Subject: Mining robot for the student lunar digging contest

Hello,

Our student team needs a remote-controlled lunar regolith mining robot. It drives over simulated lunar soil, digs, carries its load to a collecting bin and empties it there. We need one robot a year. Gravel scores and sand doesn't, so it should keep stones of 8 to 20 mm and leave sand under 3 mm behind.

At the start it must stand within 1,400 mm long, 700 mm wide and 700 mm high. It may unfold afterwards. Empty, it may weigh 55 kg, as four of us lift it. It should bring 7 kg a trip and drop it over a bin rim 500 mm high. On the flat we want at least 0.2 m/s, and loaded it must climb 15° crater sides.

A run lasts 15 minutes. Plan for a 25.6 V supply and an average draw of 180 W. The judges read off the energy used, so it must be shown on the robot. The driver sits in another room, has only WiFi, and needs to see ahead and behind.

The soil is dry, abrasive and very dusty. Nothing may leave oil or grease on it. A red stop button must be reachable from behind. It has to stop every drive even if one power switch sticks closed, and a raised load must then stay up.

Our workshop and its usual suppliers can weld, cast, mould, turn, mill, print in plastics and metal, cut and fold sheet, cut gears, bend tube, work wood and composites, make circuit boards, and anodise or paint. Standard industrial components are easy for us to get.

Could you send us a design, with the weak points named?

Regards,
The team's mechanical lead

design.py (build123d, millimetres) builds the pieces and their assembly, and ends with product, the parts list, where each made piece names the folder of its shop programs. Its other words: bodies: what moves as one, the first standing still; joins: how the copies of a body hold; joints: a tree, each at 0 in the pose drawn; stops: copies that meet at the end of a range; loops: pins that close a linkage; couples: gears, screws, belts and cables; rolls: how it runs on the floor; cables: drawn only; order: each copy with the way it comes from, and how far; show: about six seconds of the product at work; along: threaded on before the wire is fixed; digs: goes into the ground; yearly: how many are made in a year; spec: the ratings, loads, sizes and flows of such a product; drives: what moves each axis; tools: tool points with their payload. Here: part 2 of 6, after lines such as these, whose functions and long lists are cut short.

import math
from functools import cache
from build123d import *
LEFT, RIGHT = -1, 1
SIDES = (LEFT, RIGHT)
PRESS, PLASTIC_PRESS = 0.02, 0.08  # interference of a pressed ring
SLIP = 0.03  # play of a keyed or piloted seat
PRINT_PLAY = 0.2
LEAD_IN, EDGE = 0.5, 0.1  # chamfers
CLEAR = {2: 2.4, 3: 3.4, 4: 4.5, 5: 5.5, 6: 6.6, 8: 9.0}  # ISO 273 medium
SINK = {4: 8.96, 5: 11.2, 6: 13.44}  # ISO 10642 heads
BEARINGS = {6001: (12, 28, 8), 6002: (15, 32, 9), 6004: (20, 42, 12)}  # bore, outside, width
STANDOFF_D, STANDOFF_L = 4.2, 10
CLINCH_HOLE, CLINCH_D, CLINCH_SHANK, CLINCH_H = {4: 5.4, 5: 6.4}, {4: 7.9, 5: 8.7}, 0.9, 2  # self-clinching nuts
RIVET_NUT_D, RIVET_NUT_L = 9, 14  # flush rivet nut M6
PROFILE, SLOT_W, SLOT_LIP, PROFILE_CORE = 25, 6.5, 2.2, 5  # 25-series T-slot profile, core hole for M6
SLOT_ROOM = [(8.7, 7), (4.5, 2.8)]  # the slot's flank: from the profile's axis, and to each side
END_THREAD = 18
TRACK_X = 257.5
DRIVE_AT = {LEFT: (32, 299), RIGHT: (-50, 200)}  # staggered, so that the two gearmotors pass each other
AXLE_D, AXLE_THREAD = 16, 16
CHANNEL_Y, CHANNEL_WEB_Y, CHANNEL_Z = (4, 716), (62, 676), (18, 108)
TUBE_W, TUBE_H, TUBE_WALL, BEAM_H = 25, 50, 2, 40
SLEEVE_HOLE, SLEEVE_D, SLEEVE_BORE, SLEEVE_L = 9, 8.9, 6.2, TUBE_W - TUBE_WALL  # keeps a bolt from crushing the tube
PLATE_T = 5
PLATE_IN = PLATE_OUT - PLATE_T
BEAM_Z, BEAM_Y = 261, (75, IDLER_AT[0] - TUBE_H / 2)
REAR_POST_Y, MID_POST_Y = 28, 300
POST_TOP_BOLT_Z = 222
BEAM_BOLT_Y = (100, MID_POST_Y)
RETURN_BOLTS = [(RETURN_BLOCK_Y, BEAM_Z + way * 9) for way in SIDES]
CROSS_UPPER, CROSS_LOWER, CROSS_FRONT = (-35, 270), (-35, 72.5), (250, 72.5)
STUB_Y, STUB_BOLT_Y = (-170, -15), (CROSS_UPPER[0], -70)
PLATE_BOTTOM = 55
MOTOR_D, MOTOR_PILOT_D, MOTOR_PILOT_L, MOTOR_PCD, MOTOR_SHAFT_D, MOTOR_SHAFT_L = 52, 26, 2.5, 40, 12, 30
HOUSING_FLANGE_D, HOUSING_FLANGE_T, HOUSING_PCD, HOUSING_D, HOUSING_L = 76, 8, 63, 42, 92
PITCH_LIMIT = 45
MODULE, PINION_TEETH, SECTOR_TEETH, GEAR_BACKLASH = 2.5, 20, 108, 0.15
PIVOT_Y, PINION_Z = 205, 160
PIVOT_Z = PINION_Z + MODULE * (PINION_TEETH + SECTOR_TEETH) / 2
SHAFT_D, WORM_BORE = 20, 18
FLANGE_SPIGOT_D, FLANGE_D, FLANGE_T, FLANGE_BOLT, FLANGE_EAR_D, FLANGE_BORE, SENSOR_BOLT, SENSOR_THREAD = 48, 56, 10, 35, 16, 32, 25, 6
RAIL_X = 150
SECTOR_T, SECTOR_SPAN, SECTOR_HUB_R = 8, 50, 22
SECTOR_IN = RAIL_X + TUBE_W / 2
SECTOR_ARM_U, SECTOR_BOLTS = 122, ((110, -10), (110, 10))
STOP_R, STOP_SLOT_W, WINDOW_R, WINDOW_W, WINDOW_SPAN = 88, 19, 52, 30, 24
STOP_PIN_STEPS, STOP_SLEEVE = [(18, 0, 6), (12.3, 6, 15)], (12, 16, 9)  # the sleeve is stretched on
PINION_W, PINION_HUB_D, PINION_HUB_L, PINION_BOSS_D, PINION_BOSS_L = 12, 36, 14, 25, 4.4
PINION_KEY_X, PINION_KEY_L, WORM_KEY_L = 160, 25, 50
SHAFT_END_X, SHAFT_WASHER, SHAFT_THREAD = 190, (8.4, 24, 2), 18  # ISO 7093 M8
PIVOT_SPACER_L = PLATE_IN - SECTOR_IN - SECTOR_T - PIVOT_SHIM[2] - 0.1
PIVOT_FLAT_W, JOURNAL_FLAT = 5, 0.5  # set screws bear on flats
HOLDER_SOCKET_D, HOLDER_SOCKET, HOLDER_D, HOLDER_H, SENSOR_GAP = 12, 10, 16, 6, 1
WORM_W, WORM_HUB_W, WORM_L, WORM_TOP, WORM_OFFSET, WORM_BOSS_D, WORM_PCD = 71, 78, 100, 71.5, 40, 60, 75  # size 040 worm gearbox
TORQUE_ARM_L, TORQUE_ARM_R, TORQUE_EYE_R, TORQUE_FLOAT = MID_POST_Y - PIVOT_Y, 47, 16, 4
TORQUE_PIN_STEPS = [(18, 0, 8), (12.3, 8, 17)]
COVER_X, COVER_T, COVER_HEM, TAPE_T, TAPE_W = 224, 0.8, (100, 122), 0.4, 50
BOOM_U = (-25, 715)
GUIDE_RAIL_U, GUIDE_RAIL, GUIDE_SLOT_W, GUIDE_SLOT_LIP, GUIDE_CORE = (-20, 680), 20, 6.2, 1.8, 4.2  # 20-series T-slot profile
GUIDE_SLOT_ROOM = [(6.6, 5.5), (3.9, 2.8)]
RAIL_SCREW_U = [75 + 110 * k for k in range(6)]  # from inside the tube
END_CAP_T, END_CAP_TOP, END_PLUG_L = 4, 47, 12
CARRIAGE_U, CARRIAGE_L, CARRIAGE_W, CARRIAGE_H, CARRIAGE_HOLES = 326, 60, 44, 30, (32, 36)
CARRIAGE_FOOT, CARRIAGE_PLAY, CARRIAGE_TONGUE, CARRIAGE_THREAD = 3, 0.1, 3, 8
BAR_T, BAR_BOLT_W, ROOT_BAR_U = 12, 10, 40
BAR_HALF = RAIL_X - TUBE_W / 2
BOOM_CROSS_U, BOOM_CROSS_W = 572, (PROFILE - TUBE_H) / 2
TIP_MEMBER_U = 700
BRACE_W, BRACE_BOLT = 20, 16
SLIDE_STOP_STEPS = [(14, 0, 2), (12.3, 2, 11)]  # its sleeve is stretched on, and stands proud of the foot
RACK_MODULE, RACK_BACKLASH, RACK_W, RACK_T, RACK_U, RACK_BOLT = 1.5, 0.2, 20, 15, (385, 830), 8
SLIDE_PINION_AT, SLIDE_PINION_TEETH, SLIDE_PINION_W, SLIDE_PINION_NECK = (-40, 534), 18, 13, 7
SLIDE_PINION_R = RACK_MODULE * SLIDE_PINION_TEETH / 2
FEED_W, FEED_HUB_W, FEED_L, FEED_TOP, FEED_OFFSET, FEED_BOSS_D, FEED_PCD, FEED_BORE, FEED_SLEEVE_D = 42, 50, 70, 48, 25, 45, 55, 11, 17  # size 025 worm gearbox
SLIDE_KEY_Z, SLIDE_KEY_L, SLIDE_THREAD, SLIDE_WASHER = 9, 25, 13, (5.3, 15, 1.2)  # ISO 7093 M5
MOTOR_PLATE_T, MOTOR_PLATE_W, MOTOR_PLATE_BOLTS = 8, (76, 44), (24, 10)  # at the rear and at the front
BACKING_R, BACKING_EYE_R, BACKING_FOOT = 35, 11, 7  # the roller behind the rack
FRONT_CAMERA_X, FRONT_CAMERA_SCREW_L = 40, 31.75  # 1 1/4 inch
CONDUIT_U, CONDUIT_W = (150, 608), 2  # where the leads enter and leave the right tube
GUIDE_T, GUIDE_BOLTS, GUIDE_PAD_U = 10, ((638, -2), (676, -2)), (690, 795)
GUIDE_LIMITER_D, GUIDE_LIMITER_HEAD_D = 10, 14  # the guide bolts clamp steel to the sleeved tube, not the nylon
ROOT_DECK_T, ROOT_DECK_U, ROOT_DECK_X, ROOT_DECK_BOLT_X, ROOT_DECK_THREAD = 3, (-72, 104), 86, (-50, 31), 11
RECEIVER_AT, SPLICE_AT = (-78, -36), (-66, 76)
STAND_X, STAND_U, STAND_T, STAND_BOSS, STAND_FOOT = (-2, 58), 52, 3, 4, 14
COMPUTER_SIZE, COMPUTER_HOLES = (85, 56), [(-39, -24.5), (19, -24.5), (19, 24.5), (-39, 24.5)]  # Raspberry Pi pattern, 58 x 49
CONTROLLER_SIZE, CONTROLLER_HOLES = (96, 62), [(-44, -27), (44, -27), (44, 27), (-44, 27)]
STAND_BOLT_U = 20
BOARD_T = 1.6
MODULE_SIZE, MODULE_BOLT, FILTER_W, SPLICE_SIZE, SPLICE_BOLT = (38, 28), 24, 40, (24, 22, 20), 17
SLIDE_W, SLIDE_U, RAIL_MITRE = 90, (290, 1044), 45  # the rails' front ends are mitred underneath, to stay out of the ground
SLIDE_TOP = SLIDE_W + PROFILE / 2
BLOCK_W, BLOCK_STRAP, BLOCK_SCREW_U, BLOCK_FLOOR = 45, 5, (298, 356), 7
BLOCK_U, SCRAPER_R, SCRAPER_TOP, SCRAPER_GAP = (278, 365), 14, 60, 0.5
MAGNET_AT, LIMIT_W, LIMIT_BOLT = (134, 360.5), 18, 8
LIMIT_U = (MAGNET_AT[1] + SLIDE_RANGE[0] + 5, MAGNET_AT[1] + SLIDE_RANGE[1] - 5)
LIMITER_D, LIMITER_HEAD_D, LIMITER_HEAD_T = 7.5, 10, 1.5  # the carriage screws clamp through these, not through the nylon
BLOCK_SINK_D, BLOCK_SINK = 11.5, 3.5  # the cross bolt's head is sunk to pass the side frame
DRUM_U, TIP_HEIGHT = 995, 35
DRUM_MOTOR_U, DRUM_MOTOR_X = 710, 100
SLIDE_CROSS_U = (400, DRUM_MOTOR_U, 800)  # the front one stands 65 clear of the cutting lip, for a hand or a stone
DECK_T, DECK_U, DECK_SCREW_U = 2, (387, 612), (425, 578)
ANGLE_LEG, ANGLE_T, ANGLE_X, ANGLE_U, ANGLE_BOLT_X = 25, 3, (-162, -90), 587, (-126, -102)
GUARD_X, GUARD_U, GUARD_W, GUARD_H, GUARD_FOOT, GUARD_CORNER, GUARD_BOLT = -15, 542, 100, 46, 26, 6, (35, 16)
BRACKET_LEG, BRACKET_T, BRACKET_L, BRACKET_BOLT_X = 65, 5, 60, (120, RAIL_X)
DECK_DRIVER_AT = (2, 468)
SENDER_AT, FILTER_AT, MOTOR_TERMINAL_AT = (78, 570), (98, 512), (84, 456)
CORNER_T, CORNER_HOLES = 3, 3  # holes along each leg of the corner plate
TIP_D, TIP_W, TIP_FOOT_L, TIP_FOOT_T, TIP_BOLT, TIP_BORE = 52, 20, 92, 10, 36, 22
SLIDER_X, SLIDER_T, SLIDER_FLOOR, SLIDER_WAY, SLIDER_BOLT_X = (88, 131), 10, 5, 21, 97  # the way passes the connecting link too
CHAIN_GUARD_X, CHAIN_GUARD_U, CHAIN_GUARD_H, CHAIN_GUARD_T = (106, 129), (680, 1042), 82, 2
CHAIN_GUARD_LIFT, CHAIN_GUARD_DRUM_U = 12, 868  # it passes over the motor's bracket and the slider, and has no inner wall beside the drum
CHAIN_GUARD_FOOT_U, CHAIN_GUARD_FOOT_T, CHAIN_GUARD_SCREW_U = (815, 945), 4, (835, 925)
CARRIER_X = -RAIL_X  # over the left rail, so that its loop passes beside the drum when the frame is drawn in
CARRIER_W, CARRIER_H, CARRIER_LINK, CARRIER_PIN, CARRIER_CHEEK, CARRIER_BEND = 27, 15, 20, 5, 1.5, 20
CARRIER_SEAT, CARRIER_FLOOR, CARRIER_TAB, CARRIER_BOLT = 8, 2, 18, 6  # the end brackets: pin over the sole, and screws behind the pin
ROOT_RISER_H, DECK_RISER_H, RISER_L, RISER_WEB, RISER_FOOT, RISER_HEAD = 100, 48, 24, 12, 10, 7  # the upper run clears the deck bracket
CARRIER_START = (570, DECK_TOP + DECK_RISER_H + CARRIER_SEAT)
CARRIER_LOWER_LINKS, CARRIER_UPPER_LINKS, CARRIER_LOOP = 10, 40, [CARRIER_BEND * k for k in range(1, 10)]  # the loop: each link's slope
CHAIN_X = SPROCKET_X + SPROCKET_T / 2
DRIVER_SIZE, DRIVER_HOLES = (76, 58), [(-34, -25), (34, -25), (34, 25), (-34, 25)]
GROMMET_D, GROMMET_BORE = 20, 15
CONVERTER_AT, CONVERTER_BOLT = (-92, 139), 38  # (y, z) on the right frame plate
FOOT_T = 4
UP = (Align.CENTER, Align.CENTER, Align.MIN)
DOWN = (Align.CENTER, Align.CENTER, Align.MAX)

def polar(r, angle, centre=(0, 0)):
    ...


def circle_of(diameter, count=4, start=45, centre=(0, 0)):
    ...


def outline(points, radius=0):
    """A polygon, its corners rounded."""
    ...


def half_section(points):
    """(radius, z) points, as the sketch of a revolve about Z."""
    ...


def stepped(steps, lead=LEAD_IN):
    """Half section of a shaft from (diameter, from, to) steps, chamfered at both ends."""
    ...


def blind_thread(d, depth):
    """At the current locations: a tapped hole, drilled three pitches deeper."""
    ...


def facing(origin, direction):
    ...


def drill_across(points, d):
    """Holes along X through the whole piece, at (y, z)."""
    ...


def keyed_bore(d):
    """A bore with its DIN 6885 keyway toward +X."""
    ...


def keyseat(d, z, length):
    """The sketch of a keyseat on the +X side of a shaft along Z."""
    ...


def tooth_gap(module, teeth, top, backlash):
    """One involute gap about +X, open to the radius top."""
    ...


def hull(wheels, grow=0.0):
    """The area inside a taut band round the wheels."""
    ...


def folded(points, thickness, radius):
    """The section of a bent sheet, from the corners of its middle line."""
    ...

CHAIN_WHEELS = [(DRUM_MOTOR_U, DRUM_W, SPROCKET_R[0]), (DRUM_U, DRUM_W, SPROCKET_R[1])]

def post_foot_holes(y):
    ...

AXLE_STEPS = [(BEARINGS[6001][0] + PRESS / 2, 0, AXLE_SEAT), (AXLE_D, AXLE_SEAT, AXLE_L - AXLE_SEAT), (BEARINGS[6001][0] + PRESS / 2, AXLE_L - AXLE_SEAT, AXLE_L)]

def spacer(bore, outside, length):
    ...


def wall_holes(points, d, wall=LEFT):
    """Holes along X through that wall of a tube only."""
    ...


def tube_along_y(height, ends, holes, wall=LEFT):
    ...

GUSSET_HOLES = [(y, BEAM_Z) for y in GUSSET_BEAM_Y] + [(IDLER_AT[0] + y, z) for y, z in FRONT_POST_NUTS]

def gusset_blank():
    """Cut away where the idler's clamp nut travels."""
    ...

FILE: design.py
def gusset(side):
    """Its bolts are countersunk on the face that the carriage blocks pass."""
    inner = PLATE_T if side == LEFT else 0
    with BuildPart() as piece:
        extrude(gusset_blank(), PLATE_T, dir=(0, 0, 1))
        with Locations(*[facing((y, z, inner), (0, 0, -side)) for y, z in GUSSET_HOLES]):
            CounterSinkHole(CLEAR[6] / 2, SINK[6] / 2, counter_sink_angle=90)
    return piece.part


def make_left_gusset():
    return gusset(LEFT)


def make_right_gusset():
    return gusset(RIGHT)


FLANGE_HOLES = [(PIVOT_Y + way * FLANGE_BOLT, z) for z in (PINION_Z, PIVOT_Z) for way in SIDES]
PLATE_HOLES = (post_foot_holes(REAR_POST_Y) + post_foot_holes(MID_POST_Y) + [(REAR_POST_Y, POST_TOP_BOLT_Z), (MID_POST_Y, POST_TOP_BOLT_Z)]
               + [(y, BEAM_Z) for y in BEAM_BOLT_Y] + [(y, CROSS_UPPER[1]) for y in STUB_BOLT_Y] + [CROSS_LOWER, CROSS_FRONT] + FLANGE_HOLES)
PITCH_STOP_AT, TORQUE_PIN_AT = (PIVOT_Y, PIVOT_Z - STOP_R), (MID_POST_Y, PINION_Z)
PLATE_FRONT = [(MID_POST_Y + 25, PLATE_BOTTOM), (MID_POST_Y + 25, 281), (PIVOT_Y + 70, 281), (PIVOT_Y + 45, PIVOT_Z + 34)]
PLATE_REAR = {LEFT: [(PIVOT_Y - 45, PIVOT_Z + 34), (PIVOT_Y - 70, 281), (92, 281), (70, 338), (-6, 338), (-14, 284), (-84, 284), (-84, 255), (2, 255), (2, 92), (-50, 92), (-50, PLATE_BOTTOM)],
              RIGHT: [(PIVOT_Y - 15, PIVOT_Z + 34), (PIVOT_Y - 45, PIVOT_Z + 6), (PIVOT_Y - 45, 284), (-84, 284), (-104, 200), (-104, 94), (-50, 94), (-50, PLATE_BOTTOM)]}
PLATE_WINDOW = [(64, 100), (148, 100), (148, 228), (64, 228)]
CONVERTER_BOLTS = [(CONVERTER_AT[0], CONVERTER_AT[1] + way * CONVERTER_BOLT) for way in SIDES]


def frame_plate_blank(side):
    """What the laser cuts; the bores, the gearmotor's countersunk holes and those of the clinch nuts are machined."""
    with BuildSketch() as sketch:
        add(outline(PLATE_FRONT + PLATE_REAR[side], 8))
        add(outline(PLATE_WINDOW, 12), mode=Mode.SUBTRACT)
        with Locations(*PLATE_HOLES, PITCH_STOP_AT, *([TORQUE_PIN_AT] if side == LEFT else RETURN_BOLTS)):
            Circle(CLEAR[6] / 2, mode=Mode.SUBTRACT)
        if side == RIGHT:
            with Locations(*CONVERTER_BOLTS):
                Circle(CLEAR[4] / 2, mode=Mode.SUBTRACT)
    return sketch.sketch


def frame_plate(side):
    outer = PLATE_T if side == RIGHT else 0
    with BuildPart() as piece:
        extrude(frame_plate_blank(side), PLATE_T, dir=(0, 0, 1))
        with Locations((PIVOT_Y, PINION_Z), (PIVOT_Y, PIVOT_Z)):
            Hole(FLANGE_SPIGOT_D / 2)
        with Locations(DRIVE_AT[side]):
            Hole(MOTOR_PILOT_D / 2)
        with Locations(*circle_of(HOUSING_PCD, centre=DRIVE_AT[side])):
            Hole(CLINCH_HOLE[5] / 2)
        with Locations(*[facing((y, z, outer), (0, 0, side)) for y, z in circle_of(MOTOR_PCD, start=0, centre=DRIVE_AT[side])]):
            CounterSinkHole(CLEAR[5] / 2, SINK[5] / 2, counter_sink_angle=90)
    return piece.part


def make_left_frame_plate():
    return frame_plate(LEFT)


def make_right_frame_plate():
    return frame_plate(RIGHT)


def profile_points(size=PROFILE, slot=SLOT_W, lip=SLOT_LIP, room=SLOT_ROOM):
    """The outline of a T-slot profile, once round."""
    a = size / 2
    half = [(a, 1 - a), (a, -slot / 2), (a - lip, -slot / 2), (a - lip, -room[0][1]), *[(x, -y) for x, y in room]]
    face = half + [(x, -y) for x, y in reversed(half)]
    return [point for turn in range(4) for point in [((x, y), (-y, x), (-x, -y), (y, -x))[turn] for x, y in face]]


def profile(start, end):
    with BuildPart() as piece:
        with BuildSketch(Plane.XY.offset(start)):
            add(outline(profile_points()))
            Circle(PROFILE_CORE / 2, mode=Mode.SUBTRACT)
        extrude(amount=end - start)
    return piece.part


def cross_member(half):
    with BuildPart() as piece:
        add(profile(-half, half))
        with Locations(facing((0, 0, -half), (0, 0, -1)), (0, 0, half)):
            Hole(6 / 2, END_THREAD)
    return piece.part


@cache
def make_cross_member():
    return cross_member(PLATE_IN)


# ================================================================ boom pitch
def flange_outline():
    ear = FLANGE_EAR_D / 2
    return hull([(-FLANGE_BOLT, 0, ear), (0, 0, FLANGE_D / 2), (FLANGE_BOLT, 0, ear), (0, 0, FLANGE_D / 2)])


@cache
def make_bearing_flange():
    """z = 0 bears on the frame plate, and the spigot fills the plate's bore."""
    _, seat, depth = BEARINGS[6004]
    with BuildPart() as piece:
        extrude(flange_outline(), FLANGE_T, dir=(0, 0, 1))
        Cylinder((FLANGE_SPIGOT_D - SLIP) / 2, PLATE_T, align=DOWN)
        with Locations(facing((0, 0, -PLATE_T), (0, 0, -1))):
            CounterBoreHole(FLANGE_BORE / 2, (seat - PRESS) / 2, depth)
        chamfer(piece.edges().group_by(Axis.Z)[0], LEAD_IN)
        with Locations((-FLANGE_BOLT, 0), (FLANGE_BOLT, 0)):
            Hole(6 / 2)
        with Locations((-SENSOR_BOLT, 0, FLANGE_T), (SENSOR_BOLT, 0, FLANGE_T)):
            blind_thread(3, SENSOR_THREAD)
    return piece.part


PINION_L = PINION_HUB_L + PINION_W + PINION_BOSS_L
PINION_STEPS = [(PINION_HUB_D, 0, PINION_HUB_L), (MODULE * (PINION_TEETH + 2), PINION_HUB_L, PINION_HUB_L + PINION_W), (PINION_BOSS_D, PINION_HUB_L + PINION_W, PINION_L)]


@cache
def make_pinion():
    with BuildPart() as piece:
        revolve(half_section(stepped(PINION_STEPS)), Axis.Z)
        with Locations(facing((0, 0, 0), (0, 0, -1))):
            CounterSinkHole(SHAFT_D / 2, SHAFT_D / 2 + LEAD_IN, counter_sink_angle=90)
        with BuildSketch(Plane.XY.offset(PINION_HUB_L)):
            with PolarLocations(0, PINION_TEETH, 180 / PINION_TEETH):
                add(tooth_gap(MODULE, PINION_TEETH, MODULE * (PINION_TEETH / 2 + 1) + 0.1, backlash=GEAR_BACKLASH))
        extrude(amount=PINION_W, mode=Mode.SUBTRACT)
        extrude(keyed_bore(SHAFT_D), PINION_L, mode=Mode.SUBTRACT)
        with Locations(facing((-PINION_HUB_D / 2, 0, PINION_HUB_L / 2), (-1, 0, 0))):
            Hole(6 / 2, PINION_HUB_D / 2)
    return piece.part


SHAFT_WASHER_X = {LEFT: TRACK_X + WORM_HUB_W / 2, RIGHT: PLATE_IN + BEARINGS[6004][2]}
WORM_SHOULDER = WORM_HUB_W / 2 - TRACK_X
PINION_SHAFT_STEPS = [(WORM_BORE - PRESS, 0.1 - SHAFT_WASHER_X[LEFT], WORM_SHOULDER), (SHAFT_D - PRESS, WORM_SHOULDER, SHAFT_WASHER_X[RIGHT] - 0.1)]
PINION_SHAFT_KEYS = [(WORM_BORE, -TRACK_X, WORM_KEY_L), (SHAFT_D, -PINION_KEY_X, PINION_KEY_L), (SHAFT_D, PINION_KEY_X, PINION_KEY_L)]


def make_pinion_shaft():
    with BuildPart() as piece:
        revolve(half_section(stepped(PINION_SHAFT_STEPS)), Axis.Z)
        for d, z, length in PINION_SHAFT_KEYS:
            extrude(keyseat(d, z, length), SHAFT_D, mode=Mode.SUBTRACT)
        with Locations(facing((0, 0, PINION_SHAFT_STEPS[0][1]), (0, 0, -1)), (0, 0, PINION_SHAFT_STEPS[-1][2])):
            blind_thread(8, SHAFT_THREAD)
    return piece.part


SECTOR_R = MODULE * (SECTOR_TEETH / 2 + 1)
BAR_BOLTS = [(BAR_T / 2, -BAR_BOLT_W), (BAR_T / 2, BAR_BOLT_W)]
ROOT_BOLTS = [(ROOT_BAR_U + u, w) for u, w in BAR_BOLTS]


def sector_blank():
    """The gear sector before its teeth, with the slot that meets the stop pin and a lightening window."""
    rear, front, hub = -90 - SECTOR_SPAN, -90 + SECTOR_SPAN, SECTOR_HUB_R
    with BuildSketch() as sketch:
        with BuildLine():
            CenterArc((0, 0), SECTOR_R, rear, 2 * SECTOR_SPAN)
            Polyline(polar(SECTOR_R, front), polar(SECTOR_R - 12, front), (SECTOR_ARM_U, -hub), (SECTOR_ARM_U, hub - 6), (SECTOR_ARM_U - 6, hub), (0, hub))
            CenterArc((0, 0), hub, 90, 45)
            Polyline(polar(hub, 135), polar(SECTOR_R - 28, rear - 11), polar(SECTOR_R - 12, rear), polar(SECTOR_R, rear))
        make_face()
        for radius, width, span in ((STOP_R, STOP_SLOT_W, PITCH_LIMIT), (WINDOW_R, WINDOW_W, WINDOW_SPAN)):
            SlotArc(Edge.make_circle(radius, start_angle=-90 - span, end_angle=-90 + span), width, mode=Mode.SUBTRACT)
    return sketch.sketch


def gear_sector(side):
    outer = SECTOR_T if side == RIGHT else 0
    with BuildPart() as piece:
        with BuildSketch():
            add(sector_blank())
            with PolarLocations(0, SECTOR_TEETH, 180 / SECTOR_TEETH):
                add(tooth_gap(MODULE, SECTOR_TEETH, SECTOR_R + 0.1, backlash=GEAR_BACKLASH), mode=Mode.SUBTRACT)
            Circle(SHAFT_D / 2, mode=Mode.SUBTRACT)
            with Locations(*SECTOR_BOLTS):
                Circle(6 / 2, mode=Mode.SUBTRACT)
        extrude(amount=SECTOR_T)
        with Locations(*[facing((u, w, outer), (0, 0, side)) for u, w in ROOT_BOLTS]):
            CounterSinkHole(CLEAR[6] / 2, SINK[6] / 2, counter_sink_angle=90)
        with Locations(facing((0, SECTOR_HUB_R, SECTOR_T / 2), (0, 1, 0))):
            Hole(4 / 2, SECTOR_HUB_R)
    return piece.part


def make_left_gear_sector():
    return gear_sector(LEFT)


def make_right_gear_sector():
    return gear_sector(RIGHT)


def bolted_pin(steps, bolt=6):
    with BuildPart() as piece:
        revolve(half_section(stepped(steps)), Axis.Z)
        Hole(CLEAR[bolt] / 2)
    return piece.part


@cache
def make_pitch_stop_pin():
    """Stands in the sector's slot, and meets its end a degree past the boom's range."""
    return bolted_pin(STOP_PIN_STEPS)


def make_torque_pin():
    return bolted_pin(TORQUE_PIN_STEPS)


def make_torque_arm():
    """The worm gearbox hangs on the pinion shaft; this arm only keeps it from turning."""
    with BuildPart() as piece:
        with BuildSketch():
            add(hull([(0, 0, TORQUE_ARM_R), (TORQUE_ARM_L + TORQUE_FLOAT / 2, 0, TORQUE_EYE_R)]))
            Circle((WORM_BOSS_D + 2 * PRINT_PLAY) / 2, mode=Mode.SUBTRACT)
            with Locations(*circle_of(WORM_PCD)):
                Circle(CLEAR[6] / 2, mode=Mode.SUBTRACT)
            with Locations((TORQUE_ARM_L, 0)):
                SlotCenterToCenter(TORQUE_FLOAT, STOP_SLEEVE[1], mode=Mode.SUBTRACT)
        extrude(amount=PLATE_T, dir=(0, 0, 1))
    return piece.part


MAGNET_D, MAGNET_T, GLUE_PLAY = 6, 3, 0.1
SECTOR_X = SECTOR_IN + SECTOR_T / 2
PIVOT_SHAFT = (SHAFT_D - PRESS, -SHAFT_END_X, PINION_SHAFT_STEPS[-1][2])
HOLDER_STEPS = [(HOLDER_SOCKET_D - GLUE_PLAY, 1 - HOLDER_SOCKET, 0), (HOLDER_D, 0, HOLDER_H)]


def make_pivot_shaft():
    with BuildPart() as piece:
        revolve(half_section(stepped([PIVOT_SHAFT])), Axis.Z)
        with Locations((0, 0, PIVOT_SHAFT[2])):
            blind_thread(8, SHAFT_THREAD)
        with Locations(facing((0, 0, -SHAFT_END_X), (0, 0, -1))):
            Hole(HOLDER_SOCKET_D / 2, HOLDER_SOCKET)
        with Locations(*[(SHAFT_D / 2 - JOURNAL_FLAT, 0, side * SECTOR_X) for side in SIDES]):
            Box(SHAFT_D, SHAFT_D, PIVOT_FLAT_W, align=(Align.MIN, Align.CENTER, Align.CENTER), mode=Mode.SUBTRACT)
    return piece.part


def make_magnet_holder():
    """Holds the angle sensor's magnet out in front of the steel shaft, which would short its field."""
    with BuildPart() as piece:
        revolve(half_section(stepped(HOLDER_STEPS)), Axis.Z)
        with Locations((0, 0, HOLDER_H)):
            Hole((MAGNET_D + GLUE_PLAY) / 2, MAGNET_T)
    return piece.part


@cache
def make_pivot_spacer():
    return spacer(SHAFT_D, PINION_BOSS_D, PIVOT_SPACER_L)


# The wrap's creases, from rear to front. Each starts at the hem, as (y, depth), and runs up and over to the open side, as (y, z, depth).
COVER_CREASES = [
    ((16, 60), (16, 142, 50), (16, 160, 52), (16, 178, 58), (16, 200, 61), (16, 224, 50), (16, 232, 42), (16, 232, 0)),
    ((42, 72), (46, 140, 56), (40, 158, 52), (44, 182, 72), (48, 198, 61), (42, 220, 62), (46, 232, 46), (44, 232, 0)),
    ((72, 84), (70, 142, 64), (76, 160, 59), (72, 180, 77), (70, 196, 64), (76, 216, 70), (72, 232, 40), (74, 234, 0)),
    ((104, 84), (100, 140, 68), (106, 156, 66), (102, 176, 83), (106, 192, 70), (100, 214, 74), (104, 231, 40), (104, 237, 0)),
    ((134, 84), (132, 138, 72), (136, 152, 78), (130, 168, 88), (134, 184, 75), (138, 212, 78), (132, 236, 44), (134, 238, 0)),
    ((160, 84), (162, 134, 88), (158, 152, 93), (162, 170, 83), (158, 192, 83), (164, 220, 72), (160, 236, 46), (160, 239, 0)),
    ((186, 84), (188, 136, 94), (184, 154, 86), (188, 172, 92), (182, 196, 77), (186, 224, 77), (190, 237, 48), (186, 239, 0)),
    ((212, 84), (214, 140, 91), (208, 158, 96), (214, 178, 84), (210, 198, 85), (214, 226, 71), (210, 237, 50), (212, 239, 0)),
    ((238, 84), (240, 142, 92), (236, 160, 86), (240, 180, 89), (236, 202, 77), (240, 231, 78), (238, 238, 52), (238, 240, 0)),
    ((256, 84), (262, 142, 85), (266, 160, 91), (264, 182, 80), (260, 204, 81), (262, 236, 78), (264, 239, 50), (262, 239, 0)),
    ((284, 78), (284, 142, 82), (284, 160, 86), (284, 182, 80), (284, 204, 72), (284, 232, 70), (284, 239, 60), (284, 239, 0)),
]


def cover_form(inset=0.0):
    """The shape that the crumpled cloth takes over the worm gearmotor; with inset, its inside."""
    creases = []
    for k, ((y, hem), *folds, shoulder, ridge, edge) in enumerate(COVER_CREASES):
        end = inset * ((k == 0) - (k == len(COVER_CREASES) - 1))
        face = [(y, COVER_HEM[0] - inset, 0), (y, COVER_HEM[0] - inset, hem), (y, COVER_HEM[1], hem), *folds]
        ease = inset * (1 - math.tan(math.pi / 8))  # the shoulder is taken to slope at 45 degrees
        top = [(y, z - down, depth + out) for (y, z, depth), down, out in ((shoulder, inset - ease, 0), (ridge, inset, ease), (edge, inset, 0))]
        creases.append([(-y - end, z, depth - inset) for y, z, depth in face + top])
    facets = [creases[0], creases[-1]]
    for rear, front in zip(creases, creases[1:]):
        for k in range(len(rear)):
            facets += [(rear[k - 1], rear[k], front[k - 1]), (rear[k], front[k], front[k - 1])]
    return Solid(Shell([Face(Wire.make_polygon(corners)) for corners in facets])).fix()


def make_drive_cover():
    with BuildPart() as piece:
        add(cover_form())
        add(cover_form(COVER_T), mode=Mode.SUBTRACT)
        split(bisect_by=Plane((0, CHANNEL_Z[1], 0), z_dir=(0, 1, 0)))
    return piece.part


# ================================================================ boom
MEMBER_BOLTS = [(u, BOOM_CROSS_W) for u in (BOOM_CROSS_U, TIP_MEMBER_U)]
BOOM_TUBE_HOLES = [*ROOT_BOLTS, *MEMBER_BOLTS, *SECTOR_BOLTS, *GUIDE_BOLTS]
BRACE_U = BOOM_CROSS_U - PROFILE / 2
BRACE_NUT = (BRACE_U - BRACE_BOLT, BOOM_CROSS_W)
CONDUIT_HOLES = [(u, CONDUIT_W) for u in CONDUIT_U]
LIMIT_HOLES = [(u + way * LIMIT_BOLT, LIMIT_W) for u in LIMIT_U for way in SIDES]
PIVOT_HOLE = SHAFT_D + 0.5


def boom_tube(side):
    """The guide rail's screws go in through the holes in its bottom."""
    with BuildPart() as piece:
        add(tube_along_y(TUBE_H, BOOM_U, BOOM_TUBE_HOLES, -side))
        drill_across([(0, 0)], PIVOT_HOLE)
        with Locations(*[facing((0, u, -TUBE_H / 2), (0, 0, -1)) for u in RAIL_SCREW_U]):
            CounterBoreHole(CLEAR[4] / 2, SLEEVE_HOLE / 2, TUBE_WALL)
        wall_holes([BRACE_NUT], RIVET_NUT_D, -side)
        wall_holes(*((LIMIT_HOLES, 2) if side == LEFT else (CONDUIT_HOLES, GROMMET_D)), -side)
    return piece.part


def make_left_boom_tube():
    return boom_tube(LEFT)


def make_right_boom_tube():
    return boom_tube(RIGHT)


GUIDE_RAIL_POINTS = profile_points(GUIDE_RAIL, GUIDE_SLOT_W, GUIDE_SLOT_LIP, GUIDE_SLOT_ROOM)


@cache
def make_guide_rail():
    """The carriage rides on the two lands of its top, and is held down by its side slots."""
    with BuildPart() as piece:
        with BuildSketch(Plane.XY.offset(GUIDE_RAIL_U[0])):
            add(outline(GUIDE_RAIL_POINTS))
            Circle(GUIDE_CORE / 2, mode=Mode.SUBTRACT)
        extrude(amount=GUIDE_RAIL_U[1] - GUIDE_RAIL_U[0])
    return piece.part


@cache
def make_slide_stop_pin():
    return bolted_pin(SLIDE_STOP_STEPS, 4)


@cache
def make_boom_end_cap():
    """Plugs the boom tube, and covers the end of the guide rail."""
    walls, rear = 2 * TUBE_WALL - PLASTIC_PRESS, BOOM_U[0]
    side = [(rear - END_CAP_T, -TUBE_H / 2), (rear, -TUBE_H / 2), (rear, TUBE_H / 2), (GUIDE_RAIL_U[0], TUBE_H / 2), (GUIDE_RAIL_U[0], END_CAP_TOP), (rear - END_CAP_T, END_CAP_TOP)]
    with BuildPart() as piece:
        extrude(Plane.YZ * outline(side), TUBE_W / 2, both=True)
        fillet(piece.edges().filter_by(Axis.Y).group_by(Axis.Z)[-1], 3)
        with BuildSketch(Plane.XZ.offset(-rear)):
            RectangleRounded(TUBE_W - walls, TUBE_H - walls, 2)
            offset(amount=-1.5, mode=Mode.SUBTRACT)
        extrude(amount=-END_PLUG_L)
        chamfer(piece.faces().sort_by(Axis.Y)[-1].outer_wire().edges(), LEAD_IN)
    return piece.part


BAR_CORNER, BAR_THREAD, BAR_WINDOW, BAR_WINDOW_X = 4, 17, (96, 16), 58


def bar_blank():
    with BuildSketch() as sketch:
        RectangleRounded(2 * BAR_HALF, TUBE_H, BAR_CORNER)
        with GridLocations(2 * BAR_WINDOW_X, 0, 2, 1):
            SlotOverall(*BAR_WINDOW, mode=Mode.SUBTRACT)
    return sketch.sketch


def make_root_bar():
    with BuildPart() as piece:
        extrude(bar_blank(), BAR_T)
        with Locations(*[facing((way * BAR_HALF, w, u), (way, 0, 0)) for way in SIDES for u, w in BAR_BOLTS]):
            blind_thread(6, BAR_THREAD)
        with Locations(*[facing((-x, TUBE_H / 2, BAR_T / 2), (0, 1, 0)) for x in ROOT_DECK_BOLT_X]):
            blind_thread(5, ROOT_DECK_THREAD)
    return piece.part


def make_boom_cross_member():
    return cross_member(BAR_HALF)


def make_boom_tip_member():
    """The front camera hangs under it."""
    with BuildPart() as piece:
        add(cross_member(BAR_HALF))
        drill_across([(0, FRONT_CAMERA_X)], CLEAR[6])
    return piece.part


@cache
def make_corner_brace():
    with BuildPart() as piece:
        extrude(angle_section(ANGLE_LEG, ANGLE_T), BRACE_W / 2, both=True)
        drill_across([(BRACE_BOLT, 0)], CLEAR[6])
        with Locations(facing((BRACE_BOLT, 0, 0), (0, -1, 0))):
            Hole(CLEAR[5] / 2)
    return piece.part


MOTOR_PLATE_HOLES = [(SLIDE_PINION_AT[0] + way * bolt, u) for (u, _), bolt in zip(MEMBER_BOLTS, MOTOR_PLATE_BOLTS) for way in SIDES]
FEED_HOLES = circle_of(FEED_PCD, centre=SLIDE_PINION_AT)

def motor_plate_blank():
    (x, u), (wide, narrow) = SLIDE_PINION_AT, MOTOR_PLATE_W
    edge = [(wide / 2, u - FEED_L / 2), (wide / 2, BOOM_CROSS_U + PROFILE), (narrow / 2, TIP_MEMBER_U + PROFILE / 2)]
    with BuildSketch() as sketch:
        add(outline([(x + across, along) for across, along in edge] + [(x - across, along) for across, along in reversed(edge)], 6))
        with Locations(SLIDE_PINION_AT):
            Circle(FEED_BOSS_D / 2 + PRINT_PLAY, mode=Mode.SUBTRACT)
    return sketch.sketch


def make_slide_motor_plate():
    """Bridges the boom's two cross members, and is set along their slots to the rack's line before the gearbox goes on."""
    with BuildPart() as piece:
        extrude(motor_plate_blank(), MOTOR_PLATE_T, dir=(0, 0, 1))
        with Locations(*FEED_HOLES):
            Hole(CLEAR[5] / 2)
        with Locations(*[(x, u, MOTOR_PLATE_T) for x, u in MOTOR_PLATE_HOLES]):
            CounterSinkHole(CLEAR[5] / 2, SINK[5] / 2, counter_sink_angle=90)
    return piece.part


SLIDE_TEETH_Z = FEED_HUB_W / 2 + SLIDE_PINION_NECK
SLIDE_PINION_STEPS = [(FEED_BORE - PRESS, 0.1 - FEED_HUB_W / 2, FEED_HUB_W / 2), (FEED_SLEEVE_D - 1, FEED_HUB_W / 2, SLIDE_TEETH_Z),
                      (2 * (SLIDE_PINION_R + RACK_MODULE), SLIDE_TEETH_Z, SLIDE_TEETH_Z + SLIDE_PINION_W)]


def make_slide_pinion():
    """Cut on its shaft, which is keyed into the worm gearbox; z = 0 is the gearbox's middle."""
    with BuildPart() as piece:
        revolve(half_section(stepped(SLIDE_PINION_STEPS)), Axis.Z)
        with BuildSketch(Plane.XY.offset(SLIDE_TEETH_Z)):
            with PolarLocations(0, SLIDE_PINION_TEETH, 180 / SLIDE_PINION_TEETH):
                add(tooth_gap(RACK_MODULE, SLIDE_PINION_TEETH, SLIDE_PINION_R + RACK_MODULE + 0.1, backlash=RACK_BACKLASH))
        extrude(amount=SLIDE_PINION_W, mode=Mode.SUBTRACT)
        extrude(keyseat(FEED_BORE, SLIDE_KEY_Z, SLIDE_KEY_L), FEED_BORE, mode=Mode.SUBTRACT)
        with Locations(facing((0, 0, SLIDE_PINION_STEPS[0][1]), (0, 0, -1))):
            blind_thread(5, SLIDE_THREAD)
    return piece.part


SLIDE_BOTTOM = SLIDE_W - PROFILE / 2
GUIDE_TOP = SLIDE_BOTTOM - PRINT_PLAY
GUIDE_CORNERS = [(624, -16), (692, -16), (700, 28), (720, 50), (GUIDE_PAD_U[1], 50), (GUIDE_PAD_U[1], GUIDE_TOP), (662, GUIDE_TOP), (662, 36), (648, 18), (624, 14)]
TONGUE_NECK, TONGUE_HEAD, TONGUE_T = 5, 9, 2.6  # runs in the bottom slot of the sliding rail


def make_right_slide_guide():
    under = SLIDE_BOTTOM + SLOT_LIP + PRINT_PLAY
    with BuildPart() as piece:
        extrude(Plane.YZ.offset(TUBE_W / 2) * outline(GUIDE_CORNERS, 4), GUIDE_T, dir=(1, 0, 0))
        half = [(TONGUE_NECK / 2, GUIDE_TOP), (TONGUE_NECK / 2, under), (TONGUE_HEAD / 2, under), (TONGUE_HEAD / 2, under + TONGUE_T)]
        pad = [(-TUBE_W / 2, GUIDE_TOP), (-TUBE_W / 2, GUIDE_TOP - 12), (TUBE_W / 2 + 1, GUIDE_TOP - 24), (TUBE_W / 2 + 1, GUIDE_TOP)]
        section = outline(pad + half + [(-x, w) for x, w in reversed(half)])
        extrude(Plane.XZ.offset(-GUIDE_PAD_U[0]) * section, GUIDE_PAD_U[1] - GUIDE_PAD_U[0] - 4, dir=(0, 1, 0))
        with Locations(*[facing((TUBE_W / 2 + GUIDE_T, u, w), (1, 0, 0)) for u, w in GUIDE_BOLTS]):
            CounterBoreHole((GUIDE_LIMITER_D - PLASTIC_PRESS) / 2, GUIDE_LIMITER_HEAD_D / 2 + PRINT_PLAY, LIMITER_HEAD_T)
    return piece.part


def make_left_slide_guide():
    with BuildPart() as piece:
        add(make_right_slide_guide())
        mirror(about=Plane.YZ, mode=Mode.REPLACE)
    return piece.part


ROOT_DECK_TOP = TUBE_H / 2 + ROOT_DECK_T


def carrier_pins(rolled=0):
    """(u, w, slope) of each link's first pin, from the deck to the boom's root, and the last pin, when so many links have rolled into the upper run."""
    slopes = [0] * (CARRIER_LOWER_LINKS - rolled) + CARRIER_LOOP
    pins, pin, upper = [], CARRIER_START, CARRIER_UPPER_LINKS + rolled
    for k in range(len(slopes) + upper):
        if k == len(slopes):
            fall = 180 + math.degrees(math.asin((pin[1] - ROOT_DECK_TOP - ROOT_RISER_H - CARRIER_SEAT) / (upper * CARRIER_LINK)))
        pins.append((*pin, slopes[k] if k < len(slopes) else fall))
        pin = polar(CARRIER_LINK, pins[-1][2], pin)
    return pins, pin


CARRIER_PINS, CARRIER_END = carrier_pins()
ROOT_RISER_U, DECK_RISER_U = CARRIER_END[0] - CARRIER_TAB, CARRIER_START[0] - CARRIER_TAB
RISER_BACK = CARRIER_X + CARRIER_W / 2
RISER_HEAD_X, RISER_FOOT_X = ([x + way * CARRIER_BOLT for way in SIDES] for x in (CARRIER_X, RISER_BACK + RISER_WEB + 2 * CARRIER_BOLT))
ROOT_RISER_HOLES, DECK_RISER_HOLES = ([(x, u) for x in RISER_FOOT_X] for u in (ROOT_RISER_U, DECK_RISER_U))
STAND_SCREW_Z = STAND_BOSS + STAND_T + STAND_FOOT / 2
STAND_HOLES = [(x + STAND_SCREW_Z, STAND_U + way * STAND_BOLT_U) for x in STAND_X for way in SIDES]
ROOT_DECK_HOLES = [(x, ROOT_BAR_U + BAR_T / 2) for x in ROOT_DECK_BOLT_X]
ROOT_MODULE_HOLES = [(x, u + way * bolt) for (x, u), bolt in ((RECEIVER_AT, MODULE_BOLT), (SPLICE_AT, SPLICE_BOLT)) for way in SIDES]


def make_root_deck():
    (rear, front), edge = ROOT_DECK_U, RISER_BACK
    with BuildPart() as piece:
        with BuildSketch():
            add(outline([(edge, rear), (RECEIVER_AT[0] + 18, rear), (RECEIVER_AT[0] + 18, -12), (ROOT_DECK_X, -12), (ROOT_DECK_X, front), (-ROOT_DECK_X, front), (-ROOT_DECK_X, 16), (edge, -34)], 5))
            for holes, d in ((ROOT_DECK_HOLES, CLEAR[5]), (ROOT_RISER_HOLES + STAND_HOLES + ROOT_MODULE_HOLES, CLEAR[4])):
                with Locations(*holes):
                    Circle(d / 2, mode=Mode.SUBTRACT)
        extrude(amount=ROOT_DECK_T, dir=(0, 0, 1))
    return piece.part


def riser(height):
    """A Z that holds one end of the carrier over the left rail."""
    left, front, toe = CARRIER_X - CARRIER_W / 2, RISER_BACK + RISER_WEB, RISER_FOOT_X[1] + CARRIER_BOLT
    corners = [(RISER_BACK, 0), (toe, 0), (toe, RISER_FOOT), (front, RISER_FOOT), (front, height), (left, height), (left, height - RISER_HEAD), (RISER_BACK, height - RISER_HEAD)]
    with BuildPart() as piece:
        extrude(Plane.XZ * outline(corners, 1.5), RISER_L / 2, both=True)
        with Locations(*[(x, 0) for x in RISER_HEAD_X + RISER_FOOT_X]):
            Hole(CLEAR[4] / 2)
    return piece.part


def make_root_riser():
    return riser(ROOT_RISER_H)


def make_deck_riser():
    return riser(DECK_RISER_H)


STAND_MARGIN, STAND_PILOT = 3, 1.7


def board_stand(size, holes):
    """Holds a board upright; z = 0 is the board's underside."""
    bottom, back, rib = -size[1] / 2 - STAND_MARGIN, -STAND_BOSS - STAND_T, size[0] / 2 - 10
    with BuildPart() as piece:
        with BuildSketch(Plane.XY.offset(-STAND_BOSS)):
            with Locations((0, -STAND_MARGIN / 2)):
                RectangleRounded(size[0], size[1] + STAND_MARGIN, 3)
            RectangleRounded(size[0] - 30, size[1] - 26, 6, mode=Mode.SUBTRACT)
        extrude(amount=-STAND_T)
        with Locations((0, bottom, -STAND_BOSS)):
            Box(2 * rib + STAND_T, FOOT_T, STAND_T + STAND_FOOT, align=(Align.CENTER, Align.MIN, Align.MAX))
        with BuildSketch(*[Plane.YZ.offset(way * rib) for way in SIDES]):
            Polygon((bottom, back), (bottom, back - STAND_FOOT), (bottom + FOOT_T, back - STAND_FOOT), (size[1] / 2, back), align=None)
        extrude(amount=STAND_T / 2, both=True)
        with Locations(*holes):
            Cylinder(2.9, STAND_BOSS, align=DOWN)
            Hole(STAND_PILOT / 2)
        with Locations(*[facing((way * STAND_BOLT_U, bottom, -STAND_SCREW_Z), (0, 1, 0)) for way in SIDES]):
            Hole(CLEAR[4] / 2)
    return piece.part


def make_computer_stand():
    return board_stand(COMPUTER_SIZE, COMPUTER_HOLES)


def make_controller_stand():
    return board_stand(CONTROLLER_SIZE, CONTROLLER_HOLES)


def bare_board(size, holes, d):
    with BuildPart() as piece:
        with BuildSketch():
            RectangleRounded(*size, 3)
            with Locations(*holes):
                Circle(d / 2, mode=Mode.SUBTRACT)
        extrude(amount=BOARD_T)
    return piece.part


def make_controller_board():
    return bare_board(CONTROLLER_SIZE, CONTROLLER_HOLES, 2.7)


@cache
def make_motor_driver_board():
    return bare_board(DRIVER_SIZE, DRIVER_HOLES, 3.2)


# ================================================================ sliding frame
CARRIAGE_TOP = TUBE_H / 2 + CARRIAGE_H
CARRIAGE_SCREWS = [(a * CARRIAGE_HOLES[0] / 2, CARRIAGE_U + b * CARRIAGE_HOLES[1] / 2) for a in SIDES for b in SIDES]
SCRAPER_FOOT = TUBE_H / 2 + CARRIAGE_FOOT


def carriage_block(side):
    """Clamps the sliding rail to the carriage by two straps and a cross bolt. Its ends reach down round the guide rail, and sweep the sand off it."""
    rear, front, top = SLIDE_U[0], BLOCK_U[1], SLIDE_TOP + BLOCK_STRAP
    along = (Align.CENTER, Align.MIN, Align.MIN)
    with BuildPart() as piece:
        with Locations((0, BLOCK_U[0], SCRAPER_FOOT)):
            Box(BLOCK_W, rear - BLOCK_U[0], SCRAPER_TOP - SCRAPER_FOOT, align=along)
        fillet(piece.edges().filter_by(Axis.Y).group_by(Axis.Z)[-1], SCRAPER_R)
        with Locations((0, rear, SCRAPER_FOOT)):
            Box(BLOCK_W, front - rear, top - SCRAPER_FOOT, align=along)
        fillet(piece.edges().filter_by(Axis.Y).group_by(Axis.Z)[-1], 3)
        with Locations((0, CARRIAGE_U, CARRIAGE_TOP)):
            Box(BLOCK_W, CARRIAGE_L + 2 * PRINT_PLAY, CARRIAGE_H, align=DOWN, mode=Mode.SUBTRACT)
        with Locations((0, BLOCK_U[0], TUBE_H / 2)):
            Box(GUIDE_RAIL + 2 * SCRAPER_GAP, front - BLOCK_U[0], GUIDE_RAIL + SCRAPER_GAP, align=along, mode=Mode.SUBTRACT)
        with Locations((0, rear, SLIDE_TOP)):
            Box(PROFILE + 2 * PRINT_PLAY, front - rear, PROFILE + PRINT_PLAY, align=(Align.CENTER, Align.MIN, Align.MAX), mode=Mode.SUBTRACT)
        with Locations((0, CARRIAGE_U + 1, top)):
            Box(BLOCK_W, CARRIAGE_HOLES[1] + 4, BLOCK_STRAP, align=DOWN, mode=Mode.SUBTRACT)
        with Locations(*[(x, u, top) for x, u in CARRIAGE_SCREWS]):
            CounterBoreHole((LIMITER_D - PLASTIC_PRESS) / 2, LIMITER_HEAD_D / 2 + PRINT_PLAY, top - CARRIAGE_TOP - BLOCK_FLOOR, top - CARRIAGE_TOP)
        with Locations(*[(0, u, top) for u in BLOCK_SCREW_U]):
            Hole(CLEAR[5] / 2, BLOCK_STRAP)
        with Locations(facing((side * BLOCK_W / 2, CARRIAGE_U, SLIDE_W), (side, 0, 0))):
            CounterBoreHole(CLEAR[6] / 2, BLOCK_SINK_D / 2, BLOCK_SINK)
        if side == LEFT:
            with Locations(facing((RAIL_X - MAGNET_AT[0], MAGNET_AT[1], SCRAPER_FOOT), (0, 0, -1))):
                Hole(MAGNET_D / 2 + GLUE_PLAY, MAGNET_T)
    return piece.part


def make_left_carriage_block():
    return carriage_block(LEFT)


def make_right_carriage_block():
    return carriage_block(RIGHT)


RACK_X, RACK_PITCH = SLIDE_PINION_AT[0] + SLIDE_PINION_R, math.pi * RACK_MODULE
RACK_GAPS = [u for u in (SLIDE_PINION_AT[1] + k * RACK_PITCH for k in range(-99, 99)) if RACK_U[0] + RACK_PITCH / 2 < u < RACK_U[1] - RACK_PITCH / 2]
RACK_HOLES = [(RACK_W - RACK_MODULE - RACK_BOLT, u) for u in SLIDE_CROSS_U]


def make_slide_rack():
    """Hangs under the sliding frame's cross members; x = 0 is its pitch line. The teeth face sideways, so that sand falls through them."""
    half = [(x, RACK_PITCH / 4 + RACK_BACKLASH / 2 - x * math.tan(math.radians(20))) for x in (-RACK_MODULE, 1.25 * RACK_MODULE)]
    with BuildPart() as piece:
        with BuildSketch():
            with Locations((-RACK_MODULE, RACK_U[0])):
                Rectangle(RACK_W, RACK_U[1] - RACK_U[0], align=Align.MIN)
            gap = outline([(x, -u) for x, u in half] + half[::-1])
            with Locations(*[(0, u) for u in RACK_GAPS]):
                add(gap, mode=Mode.SUBTRACT)
        extrude(amount=RACK_T)
        with Locations(*RACK_HOLES):
            Hole(CLEAR[5] / 2)
    return piece.part


BACKING_AT = (RACK_X - RACK_MODULE + RACK_W + BEARINGS[6001][1] / 2, SLIDE_PINION_AT[1])
BACKING_PIN_STEPS = [(AXLE_D, 0, BACKING_FOOT), (AXLE_STEPS[0][0], BACKING_FOOT, BACKING_FOOT + BEARINGS[6001][2] + LEAD_IN)]


def backing_blank():
    with BuildSketch() as sketch:
        add(hull([(*SLIDE_PINION_AT, BACKING_R), (*BACKING_AT, BACKING_EYE_R)]))
        with Locations(SLIDE_PINION_AT):
            Circle(FEED_BOSS_D / 2 + PRINT_PLAY, mode=Mode.SUBTRACT)
    return sketch.sketch


def make_backing_plate():
    """Sits on the slide gearbox's upper boss. Its roller runs on the rack's back, opposite the pinion, and keeps the two in mesh."""
    with BuildPart() as piece:
        extrude(backing_blank(), PLATE_T, dir=(0, 0, 1))
        with Locations(*FEED_HOLES):
            Hole(CLEAR[5] / 2)
        with Locations(BACKING_AT):
            Hole(CLEAR[6] / 2)
    return piece.part


def make_backing_pin():
    return bolted_pin(BACKING_PIN_STEPS)


@cache
def make_sliding_rail():
    with BuildPart() as piece:
        add(profile(*SLIDE_U))
        split(bisect_by=facing((0, -PROFILE / 2, SLIDE_U[1]), (0, *polar(1, 90 - RAIL_MITRE))), keep=Keep.BOTTOM)
        drill_across([(0, u) for u in (CARRIAGE_U, *SLIDE_CROSS_U)], CLEAR[6])
    return piece.part


@cache
def make_sliding_cross_member():
    return cross_member(BAR_HALF)


CORNER_RAIL_SCREWS = [(-RAIL_X, DRUM_MOTOR_U - k * PROFILE) for k in range(CORNER_HOLES)]
CORNER_CROSS_SCREWS = [(k * PROFILE - RAIL_X, DRUM_MOTOR_U) for k in range(1, CORNER_HOLES)]


def make_corner_plate():
    """Squares the left rail to the motor's cross member, as the motor's bracket does on the right."""
    left, front, leg = -RAIL_X - PROFILE / 2, DRUM_MOTOR_U + PROFILE / 2, CORNER_HOLES * PROFILE
    with BuildPart() as piece:
        with BuildSketch():
            add(outline([(left, front), (left, front - leg), (left + PROFILE, front - leg), (left + leg, front - PROFILE), (left + leg, front)], 2))
            with Locations(*CORNER_RAIL_SCREWS, *CORNER_CROSS_SCREWS):
                Circle(CLEAR[5] / 2, mode=Mode.SUBTRACT)
        extrude(amount=CORNER_T, dir=(0, 0, 1))
    return piece.part


def make_chain_slider():
    """The chain's slack run rides in its channel over the front cross member."""
    with BuildPart() as piece:
        with Locations((sum(SLIDER_X) / 2, 0, 0)):
            Box(SLIDER_X[1] - SLIDER_X[0], PROFILE, SLIDER_T, align=UP)
        with Locations((CHAIN_X, 0, SLIDER_FLOOR)):
            Box(SLIDER_WAY, PROFILE, SLIDER_T, align=UP, mode=Mode.SUBTRACT)
        chamfer(piece.edges().filter_by(Axis.X).group_by(Axis.Z)[1], 1)
        with Locations((SLIDER_BOLT_X, 0)):
            Hole(CLEAR[5] / 2)
    return piece.part


def make_chain_guard():
    """A lid over the chain, open below; z = 0 is the rail's top. Its slots let it down over the sprockets' hubs, and the connecting link's clip faces outward."""
    (inner, outer), (rear, front), (start, end), wall = CHAIN_GUARD_X, CHAIN_GUARD_U, CHAIN_GUARD_FOOT_U, CHAIN_GUARD_T
    with BuildPart() as piece:
        with Locations((inner, rear, 0)):
            Box(outer - inner, front - rear, CHAIN_GUARD_H, align=Align.MIN)
        with Locations((inner + wall, rear + wall, 0)):
            Box(outer - inner - 2 * wall, front - rear - 2 * wall, CHAIN_GUARD_H - wall, align=Align.MIN, mode=Mode.SUBTRACT)
        with Locations((inner, CHAIN_GUARD_DRUM_U, 0)):
            Box(wall, front - CHAIN_GUARD_DRUM_U, CHAIN_GUARD_H, align=Align.MIN, mode=Mode.SUBTRACT)
        with Locations((inner, rear, 0)):
            Box(outer - inner, start - rear, CHAIN_GUARD_LIFT, align=Align.MIN, mode=Mode.SUBTRACT)
        for (u, _, _), hub in zip(CHAIN_WHEELS, SPROCKET_HUB_D):
            with BuildSketch(Plane.YZ):
                with Locations((u, 0)):
                    SlotCenterToCenter(2 * TIP_HEIGHT, hub + 4, rotation=90)
            extrude(amount=RAIL_X, mode=Mode.SUBTRACT)
        with Locations((outer - wall, start, 0)):
            Box(RAIL_X + PROFILE / 2 - outer + wall, end - start, CHAIN_GUARD_FOOT_T, align=Align.MIN)
        with Locations(*[(RAIL_X, u, CHAIN_GUARD_FOOT_T) for u in CHAIN_GUARD_SCREW_U]):
            Hole(CLEAR[5] / 2)
    return piece.part


DECK_SCREWS = [(way * RAIL_X, u) for way in SIDES for u in DECK_SCREW_U]
ANGLE_BOLTS = [(x, ANGLE_U + ANGLE_LEG / 2 + 2) for x in ANGLE_BOLT_X]
DECK_STANDOFFS = [(DECK_DRIVER_AT[0] + x, DECK_DRIVER_AT[1] + y) for x, y in DRIVER_HOLES]
GUARD_BOLTS = [(GUARD_X + way * GUARD_BOLT[0], GUARD_U + GUARD_BOLT[1]) for way in SIDES]
DECK_MODULE_HOLES = [(x + way * bolt, u) for (x, u), bolt in ((SENDER_AT, MODULE_BOLT), (FILTER_AT, MODULE_BOLT), (MOTOR_TERMINAL_AT, SPLICE_BOLT)) for way in SIDES]


def deck_blank():
    with BuildSketch() as sketch:
        with Locations((0, sum(DECK_U) / 2)):
            RectangleRounded(2 * RAIL_X + PROFILE, DECK_U[1] - DECK_U[0], 3)
        for holes, d in ((DECK_SCREWS, CLEAR[5]), (ANGLE_BOLTS + GUARD_BOLTS + DECK_MODULE_HOLES + DECK_RISER_HOLES, CLEAR[4])):
            with Locations(*holes):
                Circle(d / 2, mode=Mode.SUBTRACT)
    return sketch.sketch


def make_boom_deck():
    with BuildPart() as piece:
        extrude(deck_blank(), DECK_T)
        with Locations(*DECK_STANDOFFS):
            Hole(STANDOFF_D / 2)
    return piece.part


def angle_section(leg, wall):
    return outline([(0, 0), (leg, 0), (leg, wall), (wall, wall), (wall, leg), (0, leg)])


def make_deck_angle():
    """Keeps spill away from the carrier's riser."""
    with BuildPart() as piece:
        extrude(Plane.YZ.offset(ANGLE_X[0]) * angle_section(ANGLE_LEG, ANGLE_T), ANGLE_X[1] - ANGLE_X[0], dir=(1, 0, 0))
        with Locations(*[(x, u - ANGLE_U, ANGLE_T) for x, u in ANGLE_BOLTS]):
            Hole(CLEAR[4] / 2)
    return piece.part


def make_spill_guard():
    """Stands before the driver board, and stops what rolls back from the drum."""
    middle = DECK_T / 2
    with BuildPart() as piece:
        extrude(Plane.YZ * folded([(middle, GUARD_H), (middle, middle), (GUARD_FOOT, middle)], DECK_T, DECK_T), GUARD_W / 2, both=True)
        fillet(piece.edges().filter_by(Axis.Y).group_by(Axis.Z)[-1], GUARD_CORNER)
        with Locations(*[(way * GUARD_BOLT[0], GUARD_BOLT[1]) for way in SIDES]):
            Hole(CLEAR[4] / 2)
    return piece.part


def make_drum_motor_bracket():
    """The motor's screws are countersunk, as the chain's pins pass over them."""
    with BuildPart() as piece:
        extrude(Plane.XZ * angle_section(BRACKET_LEG, BRACKET_T), BRACKET_L / 2, both=True)
        drill_across([(0, TIP_HEIGHT)], MOTOR_PILOT_D + 0.1)
        with Locations(*[facing((BRACKET_T, u, w), (1, 0, 0)) for u, w in circle_of(MOTOR_PCD, centre=(0, TIP_HEIGHT))]):
            CounterSinkHole(CLEAR[5] / 2, SINK[5] / 2, counter_sink_angle=90)
        with Locations(*[(x - DRUM_MOTOR_X, 0, BRACKET_T) for x in BRACKET_BOLT_X]):
            Hole(CLEAR[5] / 2)
    return piece.part


def tip_outline():
    r, sole, foot = TIP_D / 2, -TIP_HEIGHT, TIP_FOOT_T - TIP_HEIGHT
    with BuildSketch() as sketch:
        with BuildLine():
            Polyline((r, 0), (r, foot), (TIP_FOOT_L / 2, foot), (TIP_FOOT_L / 2, sole), (-TIP_FOOT_L / 2, sole), (-TIP_FOOT_L / 2, foot), (-r, foot), (-r, 0))
            CenterArc((0, 0), r, 0, 180)
        make_face()
        fillet(sketch.vertices().filter_by(lambda v: abs(v.Y - foot) < 0.1), 4.5)
    return sketch.sketch
